**Background**
Shops, clinics and schools want their hard floors washed and dried by day, with no operator, among people and fittings. We need a compact floor cleaning robot that scrubs, picks its dirty water up again and returns to a docking station by itself. We build cleaning machines in a small welding and assembly shop.

**Goals**
- Clean at least 1,200 m²/h on straight runs, with 20 mm overlap, at no more than 5 km/h.
- Scrub for 4 h on a charge; recharge within 4 h.
- Carry 18 L of clean water and take up 20 L of waste.
- Keep at least 120 N on the scrubbing tool over 10 mm dips.
- Leave the floor dry behind it, also in turns.
- Let a cleaner clear out the waste side and the pick-up without tools.

**Constraints**
- Length up to 850 mm; pass a 600 mm gap; stand under an 800 mm counter; turn round in a 1.1 m aisle.
- Mass up to 170 kg with clean water aboard.
- Climb 1 in 12 access ramps and hold on them without power.
- From full speed on the level, stop within 0.7 m when the stop button is pressed or power fails.
- Wet floors, detergent, indoor temperatures.
- The station exists. Its two 30 A charging pads meet the robot's rear 226 mm above the floor, 98 and 126 mm left of the centreline. Its drain and fill couplings are at the same height, 104 and 138 mm to the right. It is open below 150 mm.
- 300 machines a year. Parts and labour up to €7,500 each; tooling up to €60,000 in all. Two people assemble each machine with hand tools.

The designer's answer:

**How wide a strip fits in 850 mm**

The cleaning rate sets the strip. At the 5 km/h limit, 1.39 m/s, a 254 mm disc with 20 mm overlap cleans 0.234 × 1.39 × 3,600 = 1,170 m²/h, which is too little. A 330 mm disc does 1,350 m²/h at 1.21 m/s, so I can stay slower among people. A 430 mm disc would be comfortable on rate, but to clear the drive wheels it has to sit so far forward that the machine grows to about 900 mm. I take 330.

Turning in 1.1 m sets the drive. With two driven wheels at the rear and castors in front, the nose corner would sweep a circle of about 1,155 mm. With the axle near mid-length and the castors behind it, the farthest point is a squeegee wheel, 478 mm from the axle's middle with the squeegee swung. That makes a 957 mm circle. So the order from the front is brush, drive wheels, castors, squeegee. The brush centre is 148 mm ahead of the axle, and its skirt clamp clears the tyre's inner corner by about 13 mm.

Each drive wheel is a bought 140 mm hub motor. At 150 kg, a 1 in 12 ramp asks 122 N, and rolling about 30 N. Shared by two wheels at 70 mm radius, that is 5.3 N m each against 8.5 rated and 25.5 peak. Speeding up at 1 m/s² on the ramp takes 10.6 N m, for a moment only.

**A rigid floor under overhung wheels**

A wheel carries about 600 N, 46 mm outside the middle of its leg: 28 N m. In the full 48 by 30 mm section of the milled steel leg that gives 4 MPa. Under the leg's 96 mm flange, less two screw holes, it puts 21 MPa into a 10 mm floor plate. Thinner plate would survive, but the plate also keeps the mass low down, holds the wheels stiffly and takes M5 skirt screws in its edge. It is laser-cut S235. Two 6 mm folded side frames stand on it and carry a 5 mm shelf. Battery, pumps and power electronics go below the shelf, the tanks above. An aluminium casting or a moulded chassis would need tools that 300 a year can't repay; cut and folded sheet needs none.

**Keeping load on the brush**

A brush deck on a single arm 140 mm long would tilt 12 degrees when the floor pushes it up 30 mm. I use four links of the same length as a parallelogram, so the deck stays level. The disc itself sits on a ball of 24 mm radius and tilts 4 degrees to follow the floor.

A self-locking actuator lifts the deck 45 mm through a pin in two slots, so the deck floats 30 mm up and 15 mm down. Its weight gives about 124 N. Two tension springs of 2 N/mm, stretched 18 mm, add 72 N, for 196 N in all. Hanging 15 mm low there is still 124 + 12 = 136 N; pushed 30 mm up, about 315 N. With friction of 0.35 at the bristle ring's mean radius of 127 mm, the brush needs 8.7 N m normally and 14 N m at 315 N. The gearmotor gives 16. The actuator is rated at 500 N, well above the deck's weight.

The deck plate is 6 mm stainless, the shroud is spun stainless, and both are coated. Links are bare stainless with polymer bushes on shoulder screws, since they live in spray.

**Getting the water back**

The rear blade is 496 mm across, 83 mm wider than the brush on each side. In a turn of 1 m radius the bar's middle runs 65 mm further out than the brush, still inside that overlap. Turning on the spot, as in a 1.1 m aisle, it runs 397 − 148 = 249 mm further out and would miss the water. Tight curves would leave water too: at 0.3 m radius it runs 163 mm further out. So before any turn tighter than 1 m radius the controller shuts the water off, lifts the brush and, once the bristles are clear, drives on 0.8 m. The brush's skirt reaches 322 mm ahead of the axle and the bar trails 400 mm behind it, so the last wet floor is dried after 722 mm. If someone blocks the way, the robot waits and doesn't turn. At a dead end the run leaves a strip unscrubbed; whether that can be left to a mop is still to be asked of the buyer. The bar swings 20 degrees each way on an upright pin, with a centring spring and polyurethane stops, so that it gives way along a wall. Star knobs clamp it in slots open to the rear: it slides out by hand, and breaks away if it snags. Its hose ends in a soft rubber cuff, pushed on the bar's spigot by hand; a worm clamp there would need a screwdriver and keep the bar on its hose. The cuff's hold as the bar swings has to be tried. A second actuator lifts it by a wire rope, so on the floor it rides on its own two wheels.

Dirty water rises straight into the rear tank; clean water sits in front. Both tanks are rotationally moulded HDPE, because those moulds are cheap and leave no seams to leak. The blower can pull 18 kPa with the hose blocked, about 2 kN on the waste tank's roof, so a hollow moulded column props roof against floor. A ball float shuts the air off at 20 L. The hatch opens with thumb screws, and the debris bag lifts out.

**Energy within 170 kg**

I estimate 525 W while scrubbing with the blower throttled, or 2,100 Wh in 4 h. Lead-acid at 35 Wh/kg and 80 % discharge would weigh 75 kg and bring the machine to 200 kg. A 25.6 V, 100 Ah lithium iron phosphate pack weighs 25 kg, holds 2,560 Wh and keeps the total at 150 kg. At 30 A it takes 3.3 h to charge.

**Stopping without pitching over**

Each hub has a spring-applied 8 N m brake that closes when power goes. Together they give 2 × 8 / 0.07 = 229 N: 1.53 m/s² at 150 kg, and 0.48 m from 1.21 m/s. I put the mass centre 48 mm behind the axle and 271 mm up, an estimate still to be tested, so the castors lift at 1.74 m/s². That margin is thin, and the 30 N of rolling drag, which bring the braking to 1.73, use it up. Before release the brakes must be made weaker, for which the 0.7 m leave room, or the mass moved back. Two rollers 115 mm ahead of the axle, 14 mm off the floor, catch the nose at 7 degrees and still clear the foot of a 1 in 12 ramp.

The stop button's two contacts hold two relays in series. They drop the contactor and the drivers' enables and let the brakes close; the computer stays on.

**Covers without big tools**

Injection tools for shells this long would take most of the €60,000. The upright shells and skirts are 4 mm ABS, cut flat and formed hot over bucks, so they curve in one direction only. The lid curves both ways and is vacuum formed. Only the small hood over the control board is injection moulded, in an aluminium tool.

**Leads, hoses and putting it together**

Most of the electrics lie on the left, the water on the right. The control board sits under a hood with no opening above it; its leads leave sideways through a rubber seal. Most leads run along the left frame, with slack loops where they go on to the deck or the lid.

The chassis is welded and coated first. Deck and squeegee carrier are built on the bench, lifted in and pinned. Then come wheels, pumps, control box and battery; the loaded shelf on two dowels; tanks, hoses, skirts, dock plate, front shell, lid and rear shell; last the squeegee and brush. Breaker, drive fuses and strainer are reached with the shelf in place. A new battery, or a blown fuse on its terminal, means taking the shelf off, which I accept for such rare jobs.

**Against the brief**

- Rate: met, 1,350 m²/h at 4.4 km/h.
- Running 4 h: met on the 525 W estimate, to be measured. With blower and brush at full rating it draws 810 W and lasts 2.6 h on the same 2,100 Wh.
- Charging: 3.3 h at full current; the taper at the end is to be tested.
- Water, 18 and 20 L: met.
- Brush load: met, at least 136 N.
- Dry floor in turns: to be tested at 1 m radius. Before tight curves and turns on the spot, the drying run of 0.8 m covers the 722 mm that are still wet; drips from the lifted brush are to be tested.
- Cleaning without tools: met for clearing out, provided that the hose cuff holds in its trial. Hatch, bag and brush need no tools, the bar slides out by hand and its hose pulls off. New blades need a hex key.
- Size: met. 765 mm long, 805 with the squeegee swung; 515 mm wide, 527 swung; 715 mm high.
- Turning: met, 957 mm.
- Mass: met, 150 kg.
- Ramp: met, 5.3 of 8.5 N m to climb and 229 N of brake against 122.
- Stop: 0.48 m calculated, plus the brakes' closing time, and only if the tyres grip the wet floor; to be tested.
- Station: met. The contacts and ports sit at the given places, and the squeegee wheels, which reach 11 mm further back than the contacts, pass under it.
- Cost: not costed. Cut sheet, formed covers, rotational moulds and bought drives serve it, but the sums against €7,500 and €60,000 must be done before release.
- Wet floors, detergent, indoor temperatures: not shown. Deck and bar are stainless, but the painted and zinced steel, the ABS and the board's seal need a spray trial with detergent, and the heat under the covers has to be worked out.
- Assembly: hand tools fit the fastenings, and two people can lift in the 25 kg battery; reach is to be tried on the first machine.

The main weakness is that the wheels are unsprung on a stiff frame. A dip under one drive wheel takes grip from it, so wet dips need a trial. If it slips there, the castors must go on a rocking beam.

The trials of the drying run and of the stop hold up release, since people could slip on what is left behind or be run into; the cuff's trial can follow at any time before delivery.

design.py (build123d, millimetres) builds the pieces and their assembly, and ends with product, the parts list, where each made piece names the folder of its shop programs. Its other words: bodies: what moves as one, the first standing still; joins: how the copies of a body hold; joints: a tree, each at 0 in the pose drawn; stops: copies that meet at the end of a range; loops: pins that close a linkage; couples: gears, screws, belts and cables; rolls: how it runs on the floor; springs: their two ends; cables: drawn only; order: each copy with the way it comes from, and how far; show: about six seconds of the product at work; along: threaded on before the wire is fixed; slings: cloth or cord fast to two bodies; carries: the load of its use; yearly: how many are made in a year; spec: the ratings, loads, sizes and flows of such a product; drives: what moves each axis; tools: tool points with their payload. Part 1 of 4:

FILE: design.py
"""Autonomous floor scrubber: differential drive, one disc brush, trailing squeegee. X forward, Y left, origin on the floor under the axle."""

import functools
import math

from build123d import *


SIDES = (1, -1)  # left, right
CLEAR = {3: 3.4, 4: 4.5, 5: 5.5, 6: 6.6, 8: 9}  # clearance holes
PITCH = {3: 0.5, 4: 0.7, 5: 0.8, 6: 1, 8: 1.25, 10: 1.5}
TAP_DEPTH, LEG_TAP_DEPTH = 16, 24  # blind holes M6 and M8
UP, DOWN, AHEAD, BACK, LEFT, RIGHT = (0, 0, 1), (0, 0, -1), (1, 0, 0), (-1, 0, 0), (0, 1, 0), (0, -1, 0)
ON_BASE = (Align.CENTER, Align.CENTER, Align.MIN)

# Skin: plan, and the lines (x, z) along which the panels meet
NOSE, TAIL, HALF, SKIN = 316, -402, 235, 4
NOSE_BOW, NOSE_R, TAIL_R = 2000, 85, 50
SEAM = [(-460, 581), (-320, 581), (-165, 591), (280, 501), (380, 501)]
BELT = [(-460, 266), (-365, 266), (-185, 311), (275, 250), (380, 250)]
HEM = [(-460, 186), (-304, 186), (-300, 124), (-192, 124), (-152, 80), (125, 80), (205, 142), (380, 142)]  # at the rear it clears the squeegee, swung and lifted
LINE_R, HEM_R, SPLIT, PANEL_GAP = 300, 14, -197, 1.5
VISOR_LINE, VISOR_H, VISOR_GAP, MASK_LAP, MASK_T = [(118, 446), (285, 415), (380, 415)], 116, 0.8, 8, 2
DOT_PITCH, DOT_D, DOT_COLUMNS, DOT_ROWS, DISPLAY_Y, DISPLAY_Z = 14, 9, 9, 6, 82, 417
LUG_L, LUG_W, LUG_H, LUG_X = 30, 25, 40, (20, -165)
STRIP_T, TONGUE, TONGUE_Z, SHELL_SCREW_Y, SHELL_SCREW_Z = 3, (30, 160), 475, 100, (400, 530)
SKIRT_SCREW_X, EAR_W, EAR_TAP_DEPTH = (190, 0, -175, -217), 30, 14
GRIP_X, GRIP_Z, GRIP_L = 0, 537, 90  # finger notch under the lid, on the left
SONAR_D, SONAR_X, SONAR_Y, SONAR_Z, REAR_SONAR_AT, CLIFF_AT = 18, 180, 60, 205, (-290, 254), (260, 201)
EDGE_T, EDGE_H, EDGE_Z = 18, 30, 146  # the safety edge along the front hem
EDGE_LEAD_D, EDGE_LEAD_Z, EDGE_LEAD_ANGLE = 6, 170, 80
SERVICE_D, BREAKER_AT, BREAKER_WINDOW, FUSE_WINDOW = 60, (-25, 325), (50, 28), (36, 38)  # two capped holes on the left

# Lid: rows of x, height on the middle line, half width at the crease, height of the crease's step
LID_ROWS = [(-420, 603, 196, -4), (-340, 632, 166, 3), (-260, 656, 134, 5), (-180, 668, 118, 5), (-100, 658, 122, 5), (-20, 635, 140, 5),
            (60, 608, 162, 5), (140, 580, 185, 5), (220, 550, 203, 4), (280, 527, 214, -2), (340, 505, 220, -8)]
LID_WALL, LID_ROUND, LID_DRAFT, LID_LIP, CROWN_R, FACET_SLOPE = 3.6, 8, 2, 1.5, 1700, 0.56
TURRET_X, TURRET_L, TURRET_W, TURRET_TOP, TURRET_KNEE, TURRET_SLOPE, TURRET_FRONT = -235, 250, 130, 680, -245, 25, -150
LIDAR_X, LIDAR_D, LIDAR_H, LIDAR_SCREW_Y = -177, 60, 35, 20
STOP_X, PANEL_HOLE = -312, 22.3  # IEC 60947-5-1 mounting hole
KEY_AT, KEY_TILT, KEY_PAD_D = (-364, -176, 619), 20, 40
HINGE_X, HINGE_Z, HINGE_Y, HINGE_W, HINGE_T, HINGE_PITCH, HINGE_REACH = -407, 577, 100, 50, 3, 30, 21
HINGE_BAR_L, HINGE_BAR_W, HINGE_BAR_H, LID_OPEN = 270, 17, 12, 80
STAY_TOP, STAY_FOOT, STAY_Y = (-335, 580), (-325, 390), 200  # a gas stay on each side, so that the lid is pushed evenly
STAY_STROKE, LANYARD_X, LANYARD_Y, LANYARD_Z, LANYARD_D, LANYARD_BLOCK_L = 80, -57, -215, 558, 4, 50
CATCH_X, CATCH_Z = 286.5, 497

# Chassis
FLOOR_Z, FLOOR_T, FLOOR_HALF = 155, 10, 210  # one flat plate: it carries the overhung wheel legs and keeps the mass low down
FLOOR_TOP, SKIRT_SCREW_Z = FLOOR_Z + FLOOR_T, FLOOR_Z + FLOOR_T / 2
DECK_WELL, REAR_WELL, EXHAUST_NOTCH, HUB_CABLE_AT = (20, 262, 82), (-246, 70), (-334, 104), (54, 109)
PLATE, THICK, THICK_BEND, SHELF_T, SHELF_BEND = 6, 6, 7.5, 5, 5
FRAME_Y, FRAME_X, FRAME_LIP = 203, (-345, 225), 226
DOWEL_D, DOWEL_L, SHELF_DOWEL_X, LEG_DOWEL_AT = 5, 16, 140, (42, 10)
SHELF_Z, SHELF_SCREW_Y, SHELF_SCREW_X = 365, 217, (-280, -15, 190)
SHELF_TOP = SHELF_Z + SHELF_T
FRONT_WALL_X, WALL_HALF, FRONT_WALL_Z, BACK_WALL_Z = 284, 152, 466, 574
SHELF_CABLE_HOLES, SHELF_CABLE_D, HUB_CABLE_D = [(256, 175), (-358, 186)], 30, 26
SHELF_WINDOWS = [((112, 0), 206, 160), ((175, -145), 80, 90)]
BUMPER_D, BUMPER_WALL, BUMPER_R, BUMPER_END, BUMPER_Z = 32, 5, 48, -312, 157
BUMPER_X, BUMPER_Y = -393, FLOOR_HALF + BUMPER_D / 2
BATTERY_X, BATTERY, BATTERY_PLAY, TRAY_T, PAD_T, PAD_SQUEEZE = -115, (240, 340, 188), 1, 3, 6, 2
BATTERY_STRAP_X, STRAP_W, BATTERY_SCREW_Y = (-190, -70), 30, 186
BATTERY_Z = FLOOR_TOP + TRAY_T

# Wheels
WHEEL_D, WHEEL_W, WHEEL_Y = 140, 50, 168
AXLE_D, AXLE_FLATS, AXLE_BORE, AXLE_END, BRAKE_W = 20, 16, 12.5, 131, 14
LEG_Y, LEG_W, LEG_HALF, LEG_FLANGE, LEG_FLANGE_T, LEG_SCREW_X, CAP_H, CAP_SCREW_X = 147, 30, 24, 48, 11, 38, 19, 17
CASTER_X, CASTER_Y, CASTER_H, CASTER_D, CASTER_TRAIL, CASTER_HOLES, SEAT_W, SEAT_L = -225, 140, 100, 75, 27, 56, 104, 80
TIP_X, TIP_Y, TIP_GAP, TIP_LEG_L = 115, 187, 14, 76  # anti-tip rollers: they clear the foot of a 6 degree ramp, and catch the nose at 7 degrees, before the lifted brush would

# Lifts: two parallelograms that share pivots and actuators
LIFT, LINK_W, LINK_T, PIVOT_D, PIVOT_L, BUSH_D, BUSH_FLANGE, PLAY = 45, 20, 6, 8, 8, 10, 1.5, 0.1
DECK_LINK, DECK_POST_X, DECK_POST_Z, CHEEK_Y = 140, 36, (140, 195), 62
SQUEEGEE_LINK, HANGER_X, HANGER_Z, CARRIER_Y = 100, -105, (88.5, 116.5), 26
DECK_TILT, SQUEEGEE_TILT = (math.degrees(math.asin(LIFT / 2 / link)) for link in (DECK_LINK, SQUEEGEE_LINK))
CHEEK_X = DECK_POST_X + DECK_LINK * math.cos(math.radians(DECK_TILT))
CARRIER_X = HANGER_X - SQUEEGEE_LINK * math.cos(math.radians(SQUEEGEE_TILT))
ACTUATOR_Z, FORK_D, TUBE_D, ROD_D, MOTOR_OFFSET, MOTOR_L, GUIDE_Z = 351, 20, 28, 20, 38, 57, 226
ROD_Z, LIFT_PIN_Z, FLOAT = 166, 120, (-30, 15)  # the lift pin's way in its slots: the deck floats 30 up and 15 down
SQUEEGEE_RANGE, DECK_RANGE = (-5, LIFT), (-15, LIFT + FLOAT[1])  # strokes 50 and 75
LIFT_X, ROPE_X, PIN_HEAD_D, PIN_HEAD_T, PIN_GROOVE, PIN_L = 240, -262, 12, 2.5, (6, 0.75), 24

# Brush deck
BRUSH_X, BRUSH_D, SHROUD_D, SHROUD_T, SHROUD_R, SHROUD_Z, SHROUD_H = 148, 330, 344, 2, 22, 72, 48
SPLASH_R, SPLASH_T, SPLASH_Z, BAND_Z = SHROUD_D / 2 - 0.45, 2, (2, 42), (28, 40)
GUARD_D, ROLLER_W, ROLLER_BORE, ROLLER_EDGE, DECK_GUARD_AT = 60, 15.6, 8.2, 3, (252, 137)
DECK_TOP, DECK_BEND = SHROUD_Z + PLATE, 11.5
GEAR_D, GEAR_PILOT, GEAR_PCD, SHAFT_D, KEY_W, NOZZLE_X, MOTOR_TOP = 90, 50, 70, 20, 6, 80, 280
HUB_Z, HUB_FACE, HUB_STEPS, LUG_PCD, TWIST = 34, 48, [(110, 11), (40, 5)], 84, 30  # diameter and height of flange and boss
GIMBAL_Z, GIMBAL_R, GIMBAL, BRUSH_PLATE, BRUSH_TOP, DETENT = 53, 24, 4, (36, 42), 46, 1.5  # the brush tilts so many degrees on the hub's ball
HUB_WASHER_T, WASHER = 5, (6.4, 18, 1.6)
BRACKET_Y, BRACKET_W, BRACKET_TAB, LOAD_SPRING_Y, HOOK_GROOVE, LIFT_PIN_L, POST_D, POST_L = 22, 24, (16, 5), 35.5, (6, 2.15), 82, 6, (17, 25)
# Two springs of 2 N/mm add 72 N to the deck's 124: the rated 196 N as drawn, 136 N hanging 15 low, 315 N pushed 30 up.
LOAD_SPRING = dict(wire=2, outer=21, active_coils=12, free_length=52, fitted_length=70, ends="hooks")
LOAD_SPRING_Z = LIFT_PIN_Z - (HOOK_GROOVE[0] + LOAD_SPRING["wire"]) / 2  # its hooks bear under the pin and over the post
LOAD_SPRING_TOP = LOAD_SPRING_Z + LOAD_SPRING["fitted_length"]
LOAD_POST_Z = LOAD_SPRING_TOP - (POST_D + LOAD_SPRING["wire"]) / 2

# Squeegee
BAR_Z, RIB_T, RIB_H, BLADE_T, BAND_T, BAND_H = 45, 4, 23, 3, 1.5, 20
BLADE_GRIP, BLADE_SLOT = BLADE_T - 0.5, 4  # a blade as its band squeezes it, and how far it can be set down
BAR_TOP = BAR_Z + PLATE
EDGE_BREAK = 0.3  # on the plate and the bands, which a hand grips to change the blades
REAR_ARC, FRONT_ARC, BLADE_HALF, RIB_HALF = (-397, 560), (-360, 1400), 248, 222  # x of the rib's outer face and its radius; the blades close to 1 at their tips
BLADE_SCREW_Z, BLADE_SCREW_PITCH, NOTCH = 34, 102, (5, 6, 56)
END_GUARD_AT, TRAIL_AT, TRAIL_D = (-316, 227.5), (-411, 140), 40
SPIGOT_X, SPIGOT_LEAN, SPIGOT_L, PIPE_D, SPIGOT_WALL = -378.5, 20, 38, 32, 1.5
SWING_X, SWING, SWING_PIN_D, SWING_BUSH_D, SWING_SPIGOT, KNOB_AT = -228, 20, 16, 18, 12, (-338, 58)
ARM_TOP = BAR_TOP + PLATE
CARRIER_Z, CARRIER_H, CARRIER_ENDS, TAIL_END, TAIL_HALF, TAIL_H = ARM_TOP + BUSH_FLANGE + PLAY, 45, (-244, -192), -284, 10, 20
BUFFER_D, BUFFER_REACH, SPRING_POST_X, SPRING_Z = 15, 48, -340, 66  # the post leaves 4 round the hose's cuff
CENTRING_SPRING = dict(wire=1.8, outer=13, active_coils=14, free_length=44, fitted_length=53, ends="hooks")  # 0.55 N m at 5 degrees, 2.2 at 15
SPRING_END_X, EYE_REACH = SPRING_POST_X - (POST_D + CENTRING_SPRING["wire"]) / 2, 6
SPRING_START_X = SPRING_END_X + CENTRING_SPRING["fitted_length"]

# Tanks, water and air
CLEAN_WALL, WASTE_WALL, TANK_R, TANK_HALF, FLUTE_Y, FLUTE_R, FLUTE_DEPTH = 5, 7, 20, 203, 56, 30, 5
WASTE_X, WASTE_H, WASTE_CHAMFER, WASTE_STRAP_X, WASTE_STRAP_R = (-373, -60), 230, 78, -130, 26
COLUMN_X, COLUMN_D = -156, (52, 38)  # a hollow column from floor to roof: at its ends and at its waist
CLEAN_X, CLEAN_H, CLEAN_KNEE, CLEAN_NOSE_H, CLEAN_STRAP_X, TANK_STRAP_T = (-54, 238), 189, 85, 152, 62, 1.5
TANK_STOP, TANK_PLAY, SIDE_PAD = (120, 50, 3), 2, (120, 30, 3)
HATCH_X, HATCH, HATCH_LAP, HATCH_KNOB_AT, GASKET_T, COVER_T, WELL_NUT_D = -264, (120, 274), 14, (82, 62), 6, 8, 12
GASKET_SQUEEZE, SEAL_SQUEEZE, CUFF_SQUEEZE = 2, 4, 0.5
FILLER_AT, FILLER_D = (0, 0), 64
SUCTION_AT, BLOWER_AT, DRAIN_AT, DUMP_AT = (-303, 0), (-303, 112), (-300, -104), (-282, -158)
OUTLET_AT, FILL_AT, OVERFLOW_AT, OVERFLOW_Z = (95, -125), (45, -168), (33, 24), 548
SOCKET_D, SOCKET_L, PIPE_WALL, PIPE_TOP, SUCTION_PIPE_Z = 40, 34, 2, 580, 325
ELBOW_L, ELBOW_TURN, BALL_D, BALL_SEAT_D, CAGE_L = 66, -30, 32, 24, 66
DRAIN_D, TAP_D, FLOAT_D, BOWL_D, COCK_PITCH = 24, 16, 20, 40, 24
LOW_FLOAT, FULL_FLOAT, WASTE_FLOAT_Z = (-166, 405), (25, 130), 550
BLOWER_D, BLOWER_TOP, BLOWER_LUG_R, MOUNT_H, SEAL_T, EXHAUST = 122, 352, 72, 20, 10, (-55, -32)
FILTER_AT, PUMP_AT, VALVE_AT = (OUTLET_AT[0] + 16, OUTLET_AT[1]), (205, -172), (240, -102)
PORT_HALF, PORT_Z = 16, 240
DOCK_Z, DOCK, DOCK_BRACKET_T, DOCK_SCREW_Y, CONTACT_Y, PORT_Y = 226, (16, 310, 48), 8, (-72, 0, 72, 146), (98, 126), (DRAIN_AT[1], -138)
CONTACT_D, CONTACT_T, CONTACT_L, CONTACT_WASHER, DOCK_SKIRT_Y, DOCK_CAMERA_Z = 22, 6, 32, (8.4, 20, 2), 169, 480
CONTACT_NUT, CONTACT_LOCK_NUT = (8, 13, 6.8), (8, 13, 4)  # each charging lead's lug is clamped between the two, with no plastic in the joint
CRIMP_EYE, CRIMP_NECK, CRIMP_SLEEVE, CRIMP_L, CRIMP_AXIS = (8.4, 14, 1), 5, (7, 14), 25, 3  # ring lug DIN 46237 8-6
INNER_TAIL = TAIL + SKIN
BACK_WALL_X = INNER_TAIL + HINGE_T

# Electrics
BOX_AT, BOX, BOX_T, BOX_POST_D = (178, 129), (200, 90, 53), 2, 11
HOOD_T, HOOD_DRAFT, BOX_GASKET_T, BOX_SQUEEZE, LEAD_SEAL_T = 3, 1, 3, 1, 4
MOUTH_DRAFT = 3.5  # the mould shuts steel on steel round the hood's mouth
BOX_SCREW = [(size - BOX_POST_D) / 2 for size in BOX[:2]]
CONTROL_BOARD, CONTROL_HOLES, BOARD_T, STANDOFF_L, STANDOFF_D = (176, 80), (66, 13), 1.6, 12, 4.2
DISPLAY_BOARD, DISPLAY_HOLES, DISPLAY_SOCKET = (130, 88), (49, 28), (58, 0)
SOCKET_PITCH, SOCKET_ROWS, LEAD_Z = 5.5, (24, -32), (205, 211)  # the sockets stand in two rows by turns, and each row's leads leave at their own height
SOCKETS = ["contactor", "supply", "return", "waste float", "drain pump", "drain valve", "rear right sonar", "rear left sonar", "squeegee actuator", "blower", "key", "stop",
           "left wheel", "right wheel", "brush driver", "low float", "left sonar", "right sonar", "right cliff", "dosing pump", "water valve", "deck actuator", "front right sonar",
           "converter", "front left sonar", "right display", "edge", "left display", "computer", "full float", "left cliff"]
SENSOR_LEAD, LEAD, THICK_LEADS = 3.5, 4.5, ("drain pump", "squeegee actuator", "stop", "left wheel", "right wheel", "deck actuator", "converter")
CONTACTOR_AT, CONVERTER_AT, FUSE_BLOCK_AT, DRIVER_AT, DIODE_AT, UNIT_H = (43, 158), (284, 0), (84, 320), (178, 320), (-130, 318), 60
COMPUTER_AT, ROUTER_AT, TERMINAL_Y, TERMINAL_Z = (78, 422), (-80, 422), (158, 104), 320


def polar(r, degrees, x=0, y=0):
    return x + r * math.cos(math.radians(degrees)), y + r * math.sin(math.radians(degrees))


def four(x, y, at=(0, 0)):
    return [(at[0] + i * x, at[1] + j * y) for i in SIDES for j in SIDES]


def both(*points):
    """Each point on the left and on the right."""
    return [(x, side * y) for x, y in points for side in SIDES]


def whole(half):
    """An outline from its left half."""
    return [*half, *((p[0], -p[1], *p[2:]) for p in reversed(half) if p[1])]


def facing(at, way, x=None):
    return Plane(origin=at, z_dir=way, x_dir=x).location


def side_plane(y):
    """Sketches in (x, z); the normal points to the right."""
    return Plane.XZ.offset(-y)


def outline(points, plane=Plane.XY):
    """A closed outline through (u, v) or (u, v, corner radius)."""
    corners = []
    for before, p, after in zip([points[-1], *points], points, [*points[1:], points[0]]):
        at = Vector(*p[:2])
        a, b = (Vector(*before[:2]) - at).normalized(), (Vector(*after[:2]) - at).normalized()
        r, half = p[2] if len(p) > 2 else 0, math.radians(a.get_angle(b)) / 2
        corners.append((at + a * (r / math.tan(half)), at + (a + b).normalized() * (r / math.sin(half) - r), at + b * (r / math.tan(half))) if r else (at,))
    with BuildSketch(plane) as sketch:
        with BuildLine():
            for corner, following in zip(corners, [*corners[1:], corners[0]]):
                if len(corner) == 3:
                    ThreePointArc(*corner)
                if (corner[-1] - following[0]).length > 1e-6:
                    Line(corner[-1], following[0])
        make_face()
    return sketch.sketch


def bent(points, t, r, plane):
    """The section of bent sheet: one face runs through the points, the metal lies to its left; r inside, or a point's own."""
    ways = [(Vector(*b[:2]) - Vector(*a[:2])).normalized() for a, b in zip(points, points[1:])]
    near, far = [], []
    for p, a, b in zip(points, [ways[0], *ways], [*ways, ways[-1]]):
        shift = Vector(-a.Y - b.Y, a.X + b.X) * (t / (1 + a.dot(b)))
        turn, inside = a.cross(b).Z, p[2] if len(p) > 2 else r
        radii = (0, 0) if abs(turn) < 1e-9 else (inside + t, inside) if turn > 0 else (inside, inside + t)
        near.append((p[0], p[1], radii[0]))
        far.append((p[0] + shift.X, p[1] + shift.Y, radii[1]))
    return outline(near + far[::-1], plane)


def circles(points, d, plane=Plane.XY):
    with BuildSketch(plane) as sketch:
        with Locations(*points):
            Circle(d / 2)
    return sketch.sketch


def windows(points, w, h, r, plane=Plane.XY):
    with BuildSketch(plane) as sketch:
        with Locations(*points):
            RectangleRounded(w, h, r)
    return sketch.sketch


def pierce(sketch, reach=800):
    extrude(sketch, amount=reach, both=True, mode=Mode.SUBTRACT)


def sink(sketch, depth):
    extrude(sketch, amount=-depth, mode=Mode.SUBTRACT)


def turn(profile, mode=Mode.ADD):
    """A revolve about Z of (radius, z) or (radius, z, corner radius)."""
    revolve(outline(profile, Plane.XZ), Axis.Z, mode=mode)


def rod(at, way, d, length, mode=Mode.ADD):
    with Locations(facing(at, way)):
        Cylinder(d / 2, length, align=ON_BASE, mode=mode)


def block(low, high, mode=Mode.ADD):
    with Locations(low):
        Box(*(b - a for a, b in zip(low, high)), align=Align.MIN, mode=mode)


# ---------------------------------------------------------------- skin

CORNER_Y = HALF - NOSE_R
BOW_ANGLE = math.degrees(math.asin(CORNER_Y / (NOSE_BOW - NOSE_R)))
CORNER_X = polar(NOSE_BOW - NOSE_R, BOW_ANGLE, NOSE - NOSE_BOW)[0]
DOTS = [((i - (DOT_COLUMNS - 1) / 2) * DOT_PITCH, (j - (DOT_ROWS - 1) / 2) * DOT_PITCH) for i in range(DOT_COLUMNS) for j in range(DOT_ROWS)]
CAMERA_WINDOW = (22, 76, 8)
BOW_SONARS = [facing((*polar(NOSE_BOW, a, NOSE - NOSE_BOW), SONAR_Z), (*polar(1, a), 0)) for a in (side * math.degrees(SONAR_Y / NOSE_BOW) for side in SIDES)]
SONARS = [*BOW_SONARS, *(facing((x, side * HALF, z), (0, side, 0)) for x, z in ((SONAR_X, SONAR_Z), REAR_SONAR_AT) for side in SIDES)]
EDGE_LEAD = facing((*polar(NOSE_R, EDGE_LEAD_ANGLE, CORNER_X, CORNER_Y), EDGE_LEAD_Z), (*polar(1, EDGE_LEAD_ANGLE), 0))
SERVICE_HOLES = [(BREAKER_AT[0], BREAKER_AT[1] + 5), FUSE_BLOCK_AT]
HINGE_SCREW_Y = [side * HINGE_Y + k * HINGE_PITCH / 2 for side in SIDES for k in SIDES]
HINGE_FRAME_SCREWS = [(y, HINGE_Z - HINGE_REACH) for y in HINGE_SCREW_Y]
REAR_SHELL_SCREWS = [(side * SHELL_SCREW_Y, z) for side in SIDES for z in SHELL_SCREW_Z]
STOP_PLACE = Pos(STOP_X, 0, TURRET_TOP - (TURRET_KNEE - STOP_X) * math.tan(math.radians(TURRET_SLOPE))) * Rot(0, -TURRET_SLOPE, 0)
KEY_PLACE = Pos(KEY_AT) * Rot(0, -KEY_TILT, 0)
LID_FOOT = SEAM[-1][1]
BUTT_JOINT, BUTT_GAP = (*polar(NOSE_BOW, BOW_ANGLE - math.degrees(SKIN / 2 / NOSE_BOW), NOSE - NOSE_BOW), LID_FOOT - 12), 0.2


def plan(inset=0, z=0):
    """The body seen from above."""
    r, tail_x, y = NOSE_R - inset, TAIL + inset, HALF - inset
    bow = polar(r, BOW_ANGLE, CORNER_X, CORNER_Y)
    with BuildSketch(Plane.XY.offset(z)) as sketch:
        with BuildLine():
            ThreePointArc((bow[0], -bow[1]), (NOSE - inset, 0), bow)
            Line((tail_x, TAIL_R - HALF), (tail_x, HALF - TAIL_R))
            for side in SIDES:
                RadiusArc((bow[0], side * bow[1]), (CORNER_X, side * y), -side * r)
                Line((CORNER_X, side * y), (TAIL + TAIL_R, side * y))
                RadiusArc((TAIL + TAIL_R, side * y), (tail_x, side * (HALF - TAIL_R)), -side * (TAIL_R - inset))
        make_face()
    return sketch.sketch


def below(line, r=LINE_R, rise=0, bottom=-10):
    """All that lies under a line, seen from the side."""
    top = [(x, z + rise, r * (0 < k < len(line) - 1)) for k, (x, z) in enumerate(line)]
    return outline([*top, (line[-1][0], bottom), (line[0][0], bottom)], Plane.XZ)


def visor_side(grow=0):
    """The visor seen from the side."""
    with BuildSketch(Plane.XZ) as sketch:
        with BuildLine():
            FilletPolyline(*VISOR_LINE, radius=LINE_R * 0.8)
            offset(amount=VISOR_H / 2 + grow)
        make_face()
    return sketch.sketch


def wall(inset, t):
    """An upright wall all round the body."""
    extrude(plan(inset), amount=SEAM[2][1] + 20)
    extrude(plan(inset + t), amount=SEAM[2][1] + 20, mode=Mode.SUBTRACT)


def panel(top, bottom, keep):
    """The wall between two lines, ahead of the upright seam or behind it."""
    wall(0, SKIN)
    extrude(top, amount=HALF + 10, both=True, mode=Mode.INTERSECT)
    pierce(bottom)
    split(bisect_by=Plane.YZ.offset(SPLIT + (PANEL_GAP if keep == Keep.TOP else -PANEL_GAP) / 2), keep=keep)


def front_panel():
    with BuildPart() as part:
        panel(below(SEAM, rise=-PANEL_GAP), below(BELT, rise=PANEL_GAP), Keep.TOP)
        pierce(visor_side(VISOR_GAP))
        pierce(windows([(GRIP_X, GRIP_Z + 30)], GRIP_L, 60, 8, side_plane(HALF)), 10)
        pierce(circles(SERVICE_HOLES, SERVICE_D, side_plane(HALF)), 10)
    return part.part


def make_front_shell():
    with BuildPart() as part:
        add(front_panel())
        with Locations(Location(BUTT_JOINT, BOW_ANGLE)):
            Box(4 * SKIN, BUTT_GAP, 60, mode=Mode.SUBTRACT)  # a cemented butt joint in the strip over the visor
    return part.part


def make_rear_shell():
    with BuildPart() as part:
        panel(below(SEAM, rise=-PANEL_GAP), below(BELT, rise=PANEL_GAP), Keep.BOTTOM)
        rear = Plane.YZ.offset(TAIL)
        pierce(windows([(side * HINGE_Y, SEAM[0][1]) for side in SIDES], HINGE_W + 4, 20, 2, rear), 10)
        pierce(circles(REAR_SHELL_SCREWS, CLEAR[5], rear), 10)
        pierce(circles(HINGE_FRAME_SCREWS, 11, rear), 10)  # clear of the heads: the shell comes off and the hinges stay
        pierce(circles([(0, DOCK_CAMERA_Z)], 20, rear), 10)
    return part.part


def make_front_skirt():
    with BuildPart() as part:
        panel(below(BELT), below(HEM, HEM_R), Keep.TOP)
        pierce(circles([(x, SKIRT_SCREW_Z) for x in SKIRT_SCREW_X[:-1]], CLEAR[5], Plane.XZ))
        with Locations(*SONARS[:4]):
            Cylinder(SONAR_D / 2, 4 * SKIN, mode=Mode.SUBTRACT)
        with Locations(EDGE_LEAD):
            Cylinder(EDGE_LEAD_D / 2, 4 * SKIN, mode=Mode.SUBTRACT)
    return part.part


def make_rear_skirt():
    with BuildPart() as part:
        panel(below(BELT), below(HEM, HEM_R), Keep.BOTTOM)
        rear = Plane.YZ.offset(TAIL)
        pierce(circles([(SKIRT_SCREW_X[-1], SKIRT_SCREW_Z)], CLEAR[5], Plane.XZ))
        pierce(circles([REAR_SONAR_AT], SONAR_D, Plane.XZ))
        pierce(circles([(side * DOCK_SKIRT_Y, DOCK_Z) for side in SIDES], CLEAR[5], rear), 10)
        pierce(windows([(0, DOCK_Z)], DOCK[1] + 2, DOCK[2] + 2, 7, rear), 10)
    return part.part


def make_visor():
    with BuildPart() as part:
        wall(0, SKIN)
        extrude(visor_side(), amount=HALF + 10, both=True, mode=Mode.INTERSECT)
    return part.part


def make_visor_mask():
    """Black backing that carries the visor and gives each LED its dot."""
    with BuildPart() as part:
        wall(SKIN, MASK_T)
        extrude(visor_side(MASK_LAP), amount=HALF + 10, both=True, mode=Mode.INTERSECT)
        front = Plane.YZ.offset(NOSE)
        pierce(circles([(side * DISPLAY_Y + y, DISPLAY_Z + z) for side in SIDES for y, z in DOTS], DOT_D, front), 20)
        pierce(windows([(0, DISPLAY_Z)], *CAMERA_WINDOW, front), 20)
    return part.part


def make_diffuser():
    with BuildPart() as part:
        wall(SKIN + MASK_T, MASK_T)
        front = Plane.YZ.offset(NOSE)
        extrude(windows([(0, DISPLAY_Z)], 2 * DISPLAY_Y + DISPLAY_BOARD[0], DISPLAY_BOARD[1], 5, front), amount=-30, mode=Mode.INTERSECT)
        pierce(windows([(0, DISPLAY_Z)], *CAMERA_WINDOW, front), 20)
    return part.part


def make_shell_lug():
    """Cemented to the shell; its screw goes into the shelf."""
    with BuildPart() as part:
        block((-LUG_L / 2, HALF - SKIN - SHELF_SCREW_Y - LUG_W, 0), (LUG_L / 2, HALF - SKIN - SHELF_SCREW_Y, LUG_H))
        pierce(circles([(0, 0)], CLEAR[6]))
    return part.part


def make_shell_tongue():
    """Cemented in the rear shell; slides behind the front shell and keeps the seam flush."""
    with BuildPart() as part:
        extrude(windows([(0, 0)], *TONGUE, 4), amount=STRIP_T)
    return part.part


def make_shell_pad():
    with BuildPart() as part:
        extrude(windows([(0, 0)], 2 * SHELL_SCREW_Y + 30, 24, 4), amount=STRIP_T)
        pierce(circles([(side * SHELL_SCREW_Y, 0) for side in SIDES], CLEAR[5]))
    return part.part


def roof(x, top, crease, slope, reach):
    """A section across the lid: a crown between the creases, and a facet down from each."""
    z = top - crease**2 / (2 * CROWN_R)
    foot = z - slope * (reach - crease)
    with BuildSketch(Plane.YZ.offset(x)) as sketch:
        with BuildLine():
            ThreePointArc((-crease, z), (0, top), (crease, z))
            Polyline((crease, z), (reach, foot), (reach, 400), (-reach, 400), (-reach, foot), (-crease, z))
        make_face()
    return sketch.sketch


@functools.cache
def lid_cores():
    """Hood, raised panel, turret and key pad, each LID_ROUND under the lid's outside, so that every edge comes out round."""
    lean = 60 * math.tan(math.radians(LID_DRAFT))
    with BuildPart() as hood:
        loft([roof(x, z - step - LID_ROUND, y, FACET_SLOPE, HALF + 15) for x, z, y, step in LID_ROWS])
        extrude(plan(LID_ROUND + LID_LIP - lean, LID_FOOT - 60), amount=260, taper=LID_DRAFT, mode=Mode.INTERSECT)
    with BuildPart() as middle:
        loft([roof(x, z - LID_ROUND, y - LID_ROUND, 3, y) for x, z, y, step in LID_ROWS])
        extrude(plan(2 * LID_ROUND, LID_FOOT - 50), amount=260, taper=LID_DRAFT, mode=Mode.INTERSECT)
    with BuildPart() as turret:
        extrude(windows([(TURRET_X, 0)], TURRET_L, TURRET_W, 45, Plane.XY.offset(590)), amount=90, taper=14)
        top, knee = TURRET_TOP - LID_ROUND, TURRET_KNEE + LID_ROUND * math.tan(math.radians(TURRET_SLOPE / 2))
        ridge = [polar(-160, TURRET_SLOPE, knee, top), (knee, top), (TURRET_FRONT + 20, top), polar(80, -35, TURRET_FRONT + 20, top)]
        extrude(below(ridge, 40), amount=TURRET_W, both=True, mode=Mode.INTERSECT)
    with BuildPart() as pad:
        with Locations(KEY_PLACE * Pos(0, 0, -LID_ROUND)):
            Cone(KEY_PAD_D / 2, KEY_PAD_D / 2 - 4, 16, align=(Align.CENTER, Align.CENTER, Align.MAX))
    return [core.part.solid() for core in (hood, middle, turret, pad)]


@functools.cache
def lid_body(wall=0):
    """The lid as a solid, or with a wall the room inside it, which is the forming tool."""
    with BuildPart() as part:
        for core in lid_cores():
            add(core.offset_3d([], LID_ROUND - wall))
    return part.part


def make_lid():
    with BuildPart() as part:
        extrude(plan(), amount=SEAM[2][1] + 20)
        extrude(below(SEAM, rise=LID_WALL), amount=HALF + 10, both=True, mode=Mode.INTERSECT)  # the rim
        add(lid_body())
        pierce(below(SEAM))
        add(lid_body(LID_WALL), mode=Mode.SUBTRACT)
        with Locations(STOP_PLACE, KEY_PLACE):
            Cylinder(PANEL_HOLE / 2, 4 * LID_WALL, mode=Mode.SUBTRACT)
        top = Plane.XY.offset(TURRET_TOP)
        pierce(circles([(LIDAR_X, 0)], 14, top), 10)
        pierce(circles(both((LIDAR_X, LIDAR_SCREW_Y)), CLEAR[4], top), 10)
    return part.part


def lid_rear_wall(z):
    """x of the inside of the lid's rear wall."""
    return TAIL + LID_LIP + LID_WALL + (z - LID_FOOT) * math.tan(math.radians(LID_DRAFT))


def make_hinge_bar():
    """Cemented into the lid's rear wall, with inserts for the hinges."""
    low, high = SEAM[0][1], SEAM[0][1] + HINGE_BAR_H
    front = lid_rear_wall(low) + HINGE_BAR_W
    with BuildPart() as part:
        extrude(outline([(lid_rear_wall(low), low), (front, low), (front, high), (lid_rear_wall(high), high)], Plane.XZ), amount=HINGE_BAR_L / 2, both=True)
        pierce(circles([(HINGE_X + HINGE_REACH, y) for y in HINGE_SCREW_Y], 6))
    return part.part


def make_stay_block():
    """Cemented under the lid's left shoulder; takes a gas stay's stud."""
    x, z = STAY_TOP
    with BuildPart() as part:
        block((x - 15, STAY_Y + PIVOT_L / 2, z - 9), (x + 20, STAY_Y + 18, z + 15))
        add(lid_body(LID_WALL), mode=Mode.INTERSECT)
        pierce(circles([STAY_TOP], 7, Plane.XZ))
    return part.part


def make_right_stay_block():
    with BuildPart() as part:
        add(make_stay_block())
        mirror(about=Plane.XZ, mode=Mode.REPLACE)
    return part.part


def make_lanyard_block():
    """Cemented under the lid's right shoulder: a fork for the lanyard that ends the lid's swing."""
    half = LANYARD_BLOCK_L / 2
    with BuildPart() as part:
        block((LANYARD_X - half, LANYARD_Y - FORK_D / 2, LANYARD_Z - 12), (LANYARD_X + half, LANYARD_Y + FORK_D / 2, LANYARD_Z + 50))
        extrude(below(SEAM, rise=20), amount=HALF, both=True, mode=Mode.INTERSECT)
        add(lid_body(LID_WALL), mode=Mode.INTERSECT)
        block((LANYARD_X - half, LANYARD_Y - THICK / 2 - 0.3, LANYARD_Z - 12), (LANYARD_X + half, LANYARD_Y + THICK / 2 + 0.3, LANYARD_Z + 10), Mode.SUBTRACT)
        pierce(circles([(LANYARD_X, LANYARD_Z)], PIVOT_D + 0.3, Plane.XZ))
    return part.part


def make_catch_block():
    """Cemented under the lid's nose; holds the magnet."""
    with BuildPart() as part:
        block((CATCH_X - 10, -20, CATCH_Z), (CATCH_X + 10, 20, CATCH_Z + 50))
        add(lid_body(LID_WALL), mode=Mode.INTERSECT)
        rod((CATCH_X, 0, CATCH_Z), UP, 12.2, 4.2, Mode.SUBTRACT)
    return part.part


# ---------------------------------------------------------------- chassis

LEG_SCREWS = both(*((side * LEG_SCREW_X, LEG_Y) for side in SIDES))
LEG_DOWELS = [(side * LEG_DOWEL_AT[0], LEG_DOWEL_AT[1]) for side in SIDES]
FLOOR_DOWELS, SHELF_DOWELS = [(x, side * LEG_Y + y) for side in SIDES for x, y in LEG_DOWELS], both((SHELF_DOWEL_X, SHELF_SCREW_Y))
EAR_TAPS = [((x, side * (HALF - SKIN), SKIRT_SCREW_Z), (0, -side, 0)) for side in SIDES for x in SKIRT_SCREW_X]
COCK_SCREWS = [(DUMP_AT[0], DUMP_AT[1] + k * COCK_PITCH) for k in SIDES]
BATTERY_SCREWS = both(*((x, BATTERY_SCREW_Y) for x in BATTERY_STRAP_X))
BOX_SCREWS = four(*BOX_SCREW, BOX_AT)
FEET = {"Contactor": (CONTACTOR_AT, (24, 0)), "Converter": (CONVERTER_AT, (0, 54)), "Water filter": (FILTER_AT, (34, 0)), "Dosing pump": (PUMP_AT, (54, 0)),
        "Water valve": (VALVE_AT, (34, 0)), "Drain pump": (DRAIN_AT, (27, 27))}  # middle of each unit on the floor, and its screws from there
FOOT_T = 4
UNIT_SCREWS = [(x + k * dx, y + k * dy) for (x, y), (dx, dy) in FEET.values() for k in SIDES]
UNIT_PITCH = 25  # half the distance between the tapped holes in a unit's back
FRAME_UNIT_SCREWS = [(x + k * UNIT_PITCH, z) for x, z in (FUSE_BLOCK_AT, DRIVER_AT, DIODE_AT) for k in SIDES]
WALL_UNIT_SCREWS = [(y + k * UNIT_PITCH, z) for y, z in (COMPUTER_AT, ROUTER_AT) for k in SIDES]
CAMERA_SCREWS = [(0, DISPLAY_Z + k * UNIT_PITCH) for k in SIDES]
DOCK_CAMERA_SCREWS = [(k * 16, DOCK_CAMERA_Z) for k in SIDES]
DISPLAY_STANDOFFS = [p for side in SIDES for p in four(*DISPLAY_HOLES, (side * DISPLAY_Y, DISPLAY_Z))]
BLOWER_LUGS = [polar(BLOWER_LUG_R, 40 + 120 * k) for k in range(3)]
BLOWER_MOUNTS = [(BLOWER_AT[0] + x, BLOWER_AT[1] + y) for x, y in BLOWER_LUGS]
SHELF_SCREWS, LUG_SCREWS, TANK_SCREWS = (both(*((x, SHELF_SCREW_Y) for x in xs)) for xs in (SHELF_SCREW_X, LUG_X, (WASTE_STRAP_X, CLEAN_STRAP_X)))


def make_chassis_floor():
    """Its nose backs the skirt behind the safety edge; the skirts' screws go into its edge."""
    rear, nose, inner = BUMPER_X + BUMPER_D / 2, SKIRT_SCREW_X[0] - EAR_W / 2, HALF - SKIN
    with BuildPart() as part:
        extrude(plan(SKIN, FLOOR_Z), amount=FLOOR_T, dir=UP)
        split(bisect_by=Plane.YZ.offset(nose))
        plane = Plane.XY.offset(FLOOR_Z)
        extrude(outline(whole([(nose, FLOOR_HALF), (rear, FLOOR_HALF, BUMPER_R - BUMPER_D / 2), (rear, REAR_WELL[1]), (*REAR_WELL, 15)]), plane), amount=FLOOR_T, dir=UP)
        extrude(windows([(x, 0) for x in SKIRT_SCREW_X[1:]], EAR_W, 2 * inner, 5, plane), amount=FLOOR_T)
        x0, x1, half = DECK_WELL
        pierce(windows([((x0 + x1) / 2, 0)], x1 - x0, 2 * half, 10))
        pierce(outline([(rear - 1, 0), (EXHAUST_NOTCH[0], 0), (*EXHAUST_NOTCH, 20), (rear - 1, EXHAUST_NOTCH[1])]))
        pierce(circles(both(HUB_CABLE_AT), HUB_CABLE_D))
        pierce(circles(both(CLIFF_AT), SONAR_D))
        pierce(circles([FILTER_AT], BOWL_D + 4))
        pierce(circles([DUMP_AT], DRAIN_D))
        pierce(circles(LEG_SCREWS, 8))
        pierce(circles(FLOOR_DOWELS, DOWEL_D + 0.1))
        pierce(circles(BATTERY_SCREWS, 6))
        pierce(circles(BOX_SCREWS + UNIT_SCREWS + COCK_SCREWS, 5))
        for at, way in EAR_TAPS:
            rod(at, way, 5, EAR_TAP_DEPTH, Mode.SUBTRACT)
    return part.part


def side_frame():
    """A web on the floor with a lip for the shelf; the arch gives a driver its way to the deck's pivots."""
    lip = SHELF_Z - THICK
    extrude(bent([(FRAME_Y, FLOOR_TOP), (FRAME_Y, lip), (FRAME_LIP, lip)], THICK, THICK_BEND, Plane.YZ.offset(FRAME_X[0])), amount=FRAME_X[1] - FRAME_X[0], dir=AHEAD)
    pierce(windows([(108, FLOOR_TOP)], 180, 126, 15, Plane.XZ))
    pierce(windows([(-285, 265)], 80, 130, 15, Plane.XZ))
    pierce(circles([p for p in SHELF_SCREWS if p[1] > 0], 6))
    pierce(circles(SHELF_DOWELS[:1], DOWEL_D))
    pierce(circles([p for p in LUG_SCREWS + TANK_SCREWS if p[1] > 0], CLEAR[6]))


def make_left_frame():
    with BuildPart() as part:
        side_frame()
        pierce(circles(FRAME_UNIT_SCREWS, CLEAR[4], Plane.XZ))
        for at, size in ((BREAKER_AT, BREAKER_WINDOW), (FUSE_BLOCK_AT, FUSE_WINDOW)):
            pierce(windows([at], *size, 4, Plane.XZ))
    return part.part


def make_right_frame():
    with BuildPart() as part:
        side_frame()
        mirror(about=Plane.XZ, mode=Mode.REPLACE)
    return part.part


def make_bumper():
    with BuildPart() as part:
        with BuildLine() as path:
            FilletPolyline((BUMPER_END, BUMPER_Y), (BUMPER_X, BUMPER_Y), (BUMPER_X, -BUMPER_Y), (BUMPER_END, -BUMPER_Y), radius=BUMPER_R)
        with BuildSketch(Plane.YZ.offset(BUMPER_END)):
            with Locations((BUMPER_Y, 0)):
                Circle(BUMPER_D / 2)
                Circle(BUMPER_D / 2 - BUMPER_WALL, mode=Mode.SUBTRACT)
        sweep(path=path.wire())
    return part.part


def make_dock_bracket():
    rear, half = Plane.YZ.offset(INNER_TAIL), BUMPER_Y - BUMPER_R
    with BuildPart() as part:
        extrude(outline([(half, BUMPER_Z + BUMPER_D / 2), (half, DOCK_Z + 30, 6), (-half, DOCK_Z + 30, 6), (-half, BUMPER_Z + BUMPER_D / 2)], rear), amount=DOCK_BRACKET_T, dir=AHEAD)
        pierce(windows([(sum(CONTACT_Y) / 2, DOCK_Z)], 52, 30, 10, rear))
        pierce(windows([(sum(PORT_Y) / 2 + 2, DOCK_Z)], 62, 32, 12, rear))
        pierce(circles([(y, DOCK_Z) for y in (*DOCK_SCREW_Y, DOCK_SKIRT_Y, -DOCK_SKIRT_Y)], 5, rear))
    return part.part


def make_caster_seat():
    high, half = FLOOR_Z - CASTER_H, SEAT_W / 2
    with BuildPart() as part:
        extrude(bent([(-half, high), (-half, 0), (half, 0), (half, high)], THICK, THICK_BEND, Plane.YZ), amount=SEAT_L / 2, both=True)
        pierce(circles(four(CASTER_HOLES / 2, CASTER_HOLES / 2), 6))
    return part.part


def make_tip_leg():
    """Origin on the roller's axis; cut from the floor's plate."""
    top, half = FLOOR_Z - TIP_GAP - TRAIL_D / 2, TIP_LEG_L / 2
    with BuildPart() as part:
        extrude(outline([(-12, -12, 10), (12, -12, 10), (half, top), (-half, top)]), amount=FLOOR_T)
        pierce(circles([(0, 0)], 6))
    return part.part


def make_deck_post():
    """Slips over the edge of the floor's well, which locates it for welding."""
    low, high = DECK_POST_Z[0] - 11, DECK_POST_Z[1] + 11
    back, front = DECK_WELL[0] - 9, DECK_POST_X + 11
    with BuildPart() as part:
        extrude(outline([(DECK_WELL[0], low, 5), (front, low, 10), (front, high, 10), (back, high, 10), (back, FLOOR_TOP), (DECK_WELL[0], FLOOR_TOP)]), amount=THICK)
        pierce(circles([(DECK_POST_X, z) for z in DECK_POST_Z], 6))
    return part.part


def make_hanger():
    low = HANGER_Z[0] - 12
    with BuildPart() as part:
        extrude(outline([(HANGER_X - 12, low, 10), (HANGER_X + 12, low, 10), (HANGER_X + 45, FLOOR_Z), (HANGER_X - 25, FLOOR_Z)]), amount=THICK)
        pierce(circles([(HANGER_X, z) for z in HANGER_Z], 6))
    return part.part


def make_battery_tray():
    """Its rear tongue guides the squeegee actuator."""
    half = BATTERY[0] / 2 + BATTERY_PLAY + TRAY_T
    back, front, rim = BATTERY_X - half, BATTERY_X + half, FLOOR_TOP + 40
    with BuildPart() as part:
        extrude(bent([(ROPE_X - 24, GUIDE_Z), (back, GUIDE_Z), (back, FLOOR_TOP), (front, FLOOR_TOP), (front, rim)], TRAY_T, TRAY_T, Plane.XZ), amount=BATTERY[1] / 2 - 5, both=True)
        pierce(windows([(side * 124, rim + 50) for side in SIDES], 200, 100, 4, Plane.YZ))
        pierce(circles([(ROPE_X, 0)], TUBE_D + 1))
    return part.part


def strap(half, high, foot, t, r, w, screw_y):
    """A hat that presses a foam pad on its load, with a screw in each foot."""
    high += PAD_T - PAD_SQUEEZE
    extrude(bent([(-foot, 0), (-half, 0), (-half, high, r), (half, high, r), (half, 0), (foot, 0)], t, t, Plane.YZ), amount=w / 2, both=True)
    pierce(circles(both((0, screw_y)), CLEAR[6]))


def make_battery_strap():
    with BuildPart() as part:
        strap(BATTERY[1] / 2 + BATTERY_PLAY, TRAY_T + BATTERY[2], BATTERY_SCREW_Y + 10, TRAY_T, TRAY_T, STRAP_W, BATTERY_SCREW_Y)
    return part.part


def make_strap_pad():
    with BuildPart() as part:
        extrude(windows([(0, 0)], STRAP_W, BATTERY[1] - 20, 3), amount=PAD_T)
    return part.part


def make_side_pad():
    """Takes up a moulded tank's scatter against its strap or stop."""
    with BuildPart() as part:
        extrude(windows([(0, 0)], *SIDE_PAD[:2], 3), amount=SIDE_PAD[2])
    return part.part


def make_shelf():
    """Carries the tanks; its back wall takes the hinges, its front wall the displays and the catch.
    Two dowels locate it. It comes off only for a new battery; breaker, fuses, strainer and control box are reached with it on."""
    front, flat = FRONT_WALL_X + SHELF_T, SHELF_T + SHELF_BEND
    face, rear = Plane.YZ.offset(FRONT_WALL_X), Plane.YZ.offset(BACK_WALL_X)
    with BuildPart() as part:
        extrude(bent([(BACK_WALL_X, BACK_WALL_Z), (BACK_WALL_X, SHELF_Z), (front, SHELF_Z), (front, CATCH_Z)], SHELF_T, SHELF_BEND, Plane.XZ), amount=WALL_HALF, both=True)
        extrude(outline(whole([(front - flat, FRAME_LIP, 44), (BACK_WALL_X + flat, FRAME_LIP, 33)]), Plane.XY.offset(SHELF_Z)), amount=SHELF_T)
        pierce(windows([(side * 115, FRONT_WALL_Z + 30) for side in SIDES], 200, 60, 6, face), 10)
        pierce(circles(both(*SHELF_CABLE_HOLES), SHELF_CABLE_D))
        pierce(circles([SUCTION_AT, BLOWER_AT], SOCKET_D + 12))
        pierce(circles([DRAIN_AT, DUMP_AT, OUTLET_AT, FILL_AT], DRAIN_D + 16))
        for centre, length, width in SHELF_WINDOWS:
            pierce(windows([centre], length, width, 15))
        pierce(circles(SHELF_SCREWS, CLEAR[6]))
        pierce(circles(SHELF_DOWELS, DOWEL_D + 0.3))
        pierce(circles(LUG_SCREWS + TANK_SCREWS, 6))
        pierce(circles(BLOWER_MOUNTS, 5), SHELF_TOP + 1)
        pierce(circles(DISPLAY_STANDOFFS, STANDOFF_D, face), 10)
        pierce(circles(WALL_UNIT_SCREWS, CLEAR[4], face), 10)
        pierce(circles(CAMERA_SCREWS, CLEAR[3], face), 10)
        pierce(circles(REAR_SHELL_SCREWS + HINGE_FRAME_SCREWS, 5, rear), 10)
        pierce(circles(DOCK_CAMERA_SCREWS, 3, rear), 10)
        pierce(circles([(0, DOCK_CAMERA_Z)], 18, rear), 10)
    return part.part


def make_tank_stop():
    length, high, t = TANK_STOP
    with BuildPart() as part:
        extrude(outline([(-length / 2, 0), (length / 2, 0), (length / 2, high, 10), (-length / 2, high, 10)]), amount=t)
    return part.part


def make_actuator_lug():
    high = SHELF_Z - ACTUATOR_Z
    with BuildPart() as part:
        extrude(outline([(-11, -10, 9), (11, -10, 9), (16, high), (-16, high)]), amount=THICK)
        pierce(circles([(0, 0)], PIVOT_D + 0.1))
    return part.part


def make_stay_lug():
    low = SHELF_TOP - STAY_FOOT[1]
    with BuildPart() as part:
        extrude(outline([(-12, low), (12, low), (12, 10, 9), (-12, 10, 9)]), amount=THICK)
        pierce(circles([(0, 0)], 6))
    return part.part


def make_wheel_leg():
    """Origin on the axle. The slot and the cap's close on the axle's flats; two dowels set the wheel's toe."""
    top = FLOOR_Z - WHEEL_D / 2
    half = [(LEG_HALF, 0.5), (LEG_HALF, top - LEG_FLANGE_T, 6.5), (LEG_FLANGE, top - LEG_FLANGE_T), (LEG_FLANGE, top)]
    with BuildPart() as part:
        extrude(outline([*half, *((-p[0], *p[1:]) for p in reversed(half))], Plane.XZ), amount=LEG_W / 2, both=True)
        block((-AXLE_D / 2 - 0.05, -LEG_W, 0), (AXLE_D / 2 + 0.05, LEG_W, AXLE_FLATS / 2), Mode.SUBTRACT)
        pierce(circles([(side * LEG_SCREW_X, 0) for side in SIDES], CLEAR[8]))
        pierce(circles(LEG_DOWELS, DOWEL_D))
        extrude(circles([(side * CAP_SCREW_X, 0) for side in SIDES], 8), amount=LEG_TAP_DEPTH, mode=Mode.SUBTRACT)
    return part.part


def make_axle_cap():
    with BuildPart() as part:
        block((-LEG_HALF, -LEG_W / 2, -CAP_H), (LEG_HALF, LEG_W / 2, -0.5))
        block((-AXLE_D / 2 - 0.05, -LEG_W, -AXLE_FLATS / 2), (AXLE_D / 2 + 0.05, LEG_W, 0), Mode.SUBTRACT)
        pierce(circles([(side * CAP_SCREW_X, 0) for side in SIDES], CLEAR[8]))
    return part.part


# ---------------------------------------------------------------- lifts and brush deck

GEAR_SCREWS = [polar(GEAR_PCD / 2, 45 + 90 * k) for k in range(4)]
HUB_LUGS = [polar(LUG_PCD / 2, 60 + 120 * k) for k in range(3)]
HUB_H = HUB_FACE - HUB_Z + sum(h for d, h in HUB_STEPS)

CHEEK_Z = [z - LIFT / 2 for z in DECK_POST_Z]
CARRIER_PIVOT_Z = [z - LIFT / 2 for z in HANGER_Z]
LIFT_CLIP_Y = BRACKET_Y + BUSH_FLANGE + 2 * PLAY
PIN_CLIP_Z = FORK_D + 0.3


def link(length):
    with BuildPart() as part:
        with BuildSketch():
            SlotCenterPoint((length / 2, 0), (0, 0), LINK_W)
        extrude(amount=LINK_T)
        pierce(circles([(0, 0), (length, 0)], BUSH_D))
    return part.part


def make_deck_link():
    return link(DECK_LINK)


def make_squeegee_link():
    return link(SQUEEGEE_LINK)


def make_clevis_pin():
    """Head under z = 0; groove for a DIN 6799 6 clip."""
    r, groove = PIVOT_D / 2 - 0.02, PIN_GROOVE[0] / 2
    with BuildPart() as part:
        turn([(0, -PIN_HEAD_T), (PIN_HEAD_D / 2, -PIN_HEAD_T), (PIN_HEAD_D / 2, 0), (r, 0), (r, PIN_CLIP_Z), (groove, PIN_CLIP_Z), (groove, PIN_CLIP_Z + PIN_GROOVE[1]),
              (r, PIN_CLIP_Z + PIN_GROOVE[1]), (r, PIN_L - 0.6), (r - 0.6, PIN_L), (0, PIN_L)])
    return part.part


def make_deck_plate():
    """Origin on the brush's axis, on top of the shroud. Two cheeks take the links, two arms the guard rollers."""
    half, x, y = CHEEK_Y - PLATE - DECK_BEND, DECK_GUARD_AT[0] - BRUSH_X, DECK_GUARD_AT[1]
    pivot, high = CHEEK_X - BRUSH_X, CHEEK_Z[1] - SHROUD_Z + 11
    with BuildPart() as part:
        extrude(outline(whole([(x + 13, y + 13, 12), (x - 13, y + 13, 12), (pivot + 36, half, 6), (NOZZLE_X - BRUSH_X - 16, half, 20)])), amount=PLATE)
        with BuildPart(mode=Mode.PRIVATE) as cheeks:
            extrude(bent([(-CHEEK_Y, high), (-CHEEK_Y, 0), (CHEEK_Y, 0), (CHEEK_Y, high)], PLATE, DECK_BEND, Plane.YZ.offset(pivot)), amount=24, both=True)
            extrude(outline([(pivot - 24, -1), (pivot + 24, -1), (pivot + 24, 30), (pivot + 11, high, 9), (pivot - 11, high, 9), (pivot - 24, 30)], Plane.XZ), amount=2 * CHEEK_Y, both=True, mode=Mode.INTERSECT)
        add(cheeks.part)
        pierce(circles([(pivot, z - SHROUD_Z) for z in CHEEK_Z], 6, Plane.XZ))
        pierce(circles([(0, 0)], GEAR_PILOT + 0.3))
        pierce(circles(GEAR_SCREWS, CLEAR[8]))
        pierce(circles(both((x, y)), 6))
        pierce(circles([(NOZZLE_X - BRUSH_X, 0)], 6))
        with Locations(*both((LIFT_X - BRUSH_X, BRACKET_Y - PLATE / 2))):
            Box(BRACKET_TAB[0] + 0.2, PLATE + 0.2, 3 * PLATE, mode=Mode.SUBTRACT)
    return part.part


def make_lift_bracket():
    """Its tab locates it in the deck plate. The lift pin floats in its slot, and lifts the deck by the slot's upper end."""
    half, top, (tab, deep) = BRACKET_W / 2, LOAD_POST_Z + POST_D, BRACKET_TAB
    side = [(tab / 2, DECK_TOP - deep), (tab / 2, DECK_TOP), (half, DECK_TOP), (half, top, 9)]
    with BuildPart() as part:
        extrude(outline([*side, *((-p[0], *p[1:]) for p in reversed(side))]), amount=PLATE)
        with BuildSketch():
            with Locations((0, LIFT_PIN_Z + sum(FLOAT) / 2)):
                SlotOverall(FLOAT[1] - FLOAT[0] + BUSH_D, BUSH_D + 0.3, rotation=90)
        extrude(amount=PLATE, mode=Mode.SUBTRACT)
        pierce(circles([(0, LOAD_POST_Z)], 5))
    return part.part


def make_lift_pin():
    """Drawn bar with a groove for a DIN 6799 6 clip and one for a spring's hook toward each end."""
    r, end = PIVOT_D / 2, LIFT_PIN_L / 2
    half = []
    for z, (d, w) in ((LIFT_CLIP_Y, PIN_GROOVE), (LOAD_SPRING_Y - HOOK_GROOVE[1] / 2, HOOK_GROOVE)):
        half += [(r, z), (d / 2, z), (d / 2, z + w), (r, z + w)]
    with BuildPart() as part:
        turn(whole([*half, (r, end - 1), (r - 1, end), (0, end)]))
    return part.part


def coil(spring):
    with BuildPart() as part:
        rod((0, 0, 0), UP, spring["outer"], spring["fitted_length"])
        pierce(circles([(0, 0)], spring["outer"] - 2 * spring["wire"]))
    return part.part


def make_load_spring():
    """The envelope is open across each end, where a hook goes round the pin or the post."""
    with BuildPart() as part:
        add(coil(LOAD_SPRING))
        pierce(circles([(0, z - LOAD_SPRING_Z) for z in (LIFT_PIN_Z, LOAD_POST_Z)], PIVOT_D + 1, Plane.XZ))
    return part.part


def make_centring_spring():
    return coil(CENTRING_SPRING)


def make_shroud():
    """Upside down, as it is spun."""
    with BuildPart() as part:
        revolve(bent([(SHROUD_D / 2 - SHROUD_T, SHROUD_H - SHROUD_T), (SHROUD_D / 2 - SHROUD_T, 0), (GEAR_PILOT / 2 + 0.15, 0)], SHROUD_T, SHROUD_R - SHROUD_T, Plane.XZ), Axis.Z)
        pierce(circles(GEAR_SCREWS, CLEAR[8]))
        pierce(circles([(NOZZLE_X - BRUSH_X, 0)], 12))
    return part.part


def make_splash_skirt():
    """The band clamp squeezes it onto the shroud's rim."""
    with BuildPart() as part:
        revolve(outline([(SPLASH_R, SPLASH_Z[0]), (SPLASH_R + SPLASH_T, SPLASH_Z[0]), (SPLASH_R + SPLASH_T, SPLASH_Z[1]), (SPLASH_R, SPLASH_Z[1])], Plane.XZ), Axis.Z, 359.5)
    return part.part


def make_brush_hub():
    """Its ball finds the brush's seat from 7 aside, presses on it and lets it tilt."""
    (flange, b), (boss, c), a = *HUB_STEPS, HUB_FACE - HUB_Z
    with BuildPart() as part:
        with Locations((0, 0, GIMBAL_Z - HUB_Z)):
            Sphere(GIMBAL_R)
        extrude(circles([(0, 0)], flange), amount=a, mode=Mode.INTERSECT)
        turn([(SHAFT_D / 2, a), (flange / 2, a), (flange / 2, a + b), (boss / 2, a + b), (boss / 2, a + b + c), (SHAFT_D / 2 + 0.5, a + b + c), (SHAFT_D / 2, a + b + c - 0.5)])
        pierce(circles([(0, 0)], SHAFT_D))
        block((0, -KEY_W / 2, 0), (SHAFT_D / 2 + 2.8, KEY_W / 2, HUB_H), Mode.SUBTRACT)  # DIN 6885 keyway
        pierce(circles(HUB_LUGS, 6))
    return part.part


def roller(d):
    with BuildPart() as part:
        turn([(ROLLER_BORE / 2, 0), (d / 2, 0, ROLLER_EDGE), (d / 2, ROLLER_W, ROLLER_EDGE), (ROLLER_BORE / 2, ROLLER_W)])
    return part.part


def make_deck_guard():
    return roller(GUARD_D)


def make_trailing_wheel():
    return roller(TRAIL_D)


# ---------------------------------------------------------------- squeegee

BUFFER_ANGLE = SWING + math.degrees(math.asin((TAIL_HALF + BUFFER_D / 2) / BUFFER_REACH))
BUFFERS = both(polar(BUFFER_REACH, 180 - BUFFER_ANGLE, SWING_X))
CARRIER_TAPS = [*(((CARRIER_X, side * CARRIER_Y, z - CARRIER_Z), (0, -side, 0), 6, TAP_DEPTH) for side in SIDES for z in CARRIER_PIVOT_Z), ((TAIL_END, 0, SPRING_Z - CARRIER_Z), AHEAD, 5, 12)]
SWING_PIN_L = CARRIER_H + 2 * (BUSH_FLANGE + PLAY)


def on_arc(arc, out, along):
    """A point of a rib's arc, so far out from its radius and so far round from the middle."""
    x, r = arc
    return polar(r + out, 180 - math.degrees(along / r), x + r)


def arc_span(arc, half=BLADE_HALF):
    return arc[1] * math.asin(half / arc[1])


def blade_screws(arc, out):
    """Places on a layer of the bar, facing away from the suction channel."""
    x, r = arc
    way = 1 if arc == REAR_ARC else -1
    points = [on_arc(arc, out, k * BLADE_SCREW_PITCH) for k in range(-2, 3)]
    return [facing((px, py, BLADE_SCREW_Z), (way * (px - x - r), way * py, 0), UP) for px, py in points]
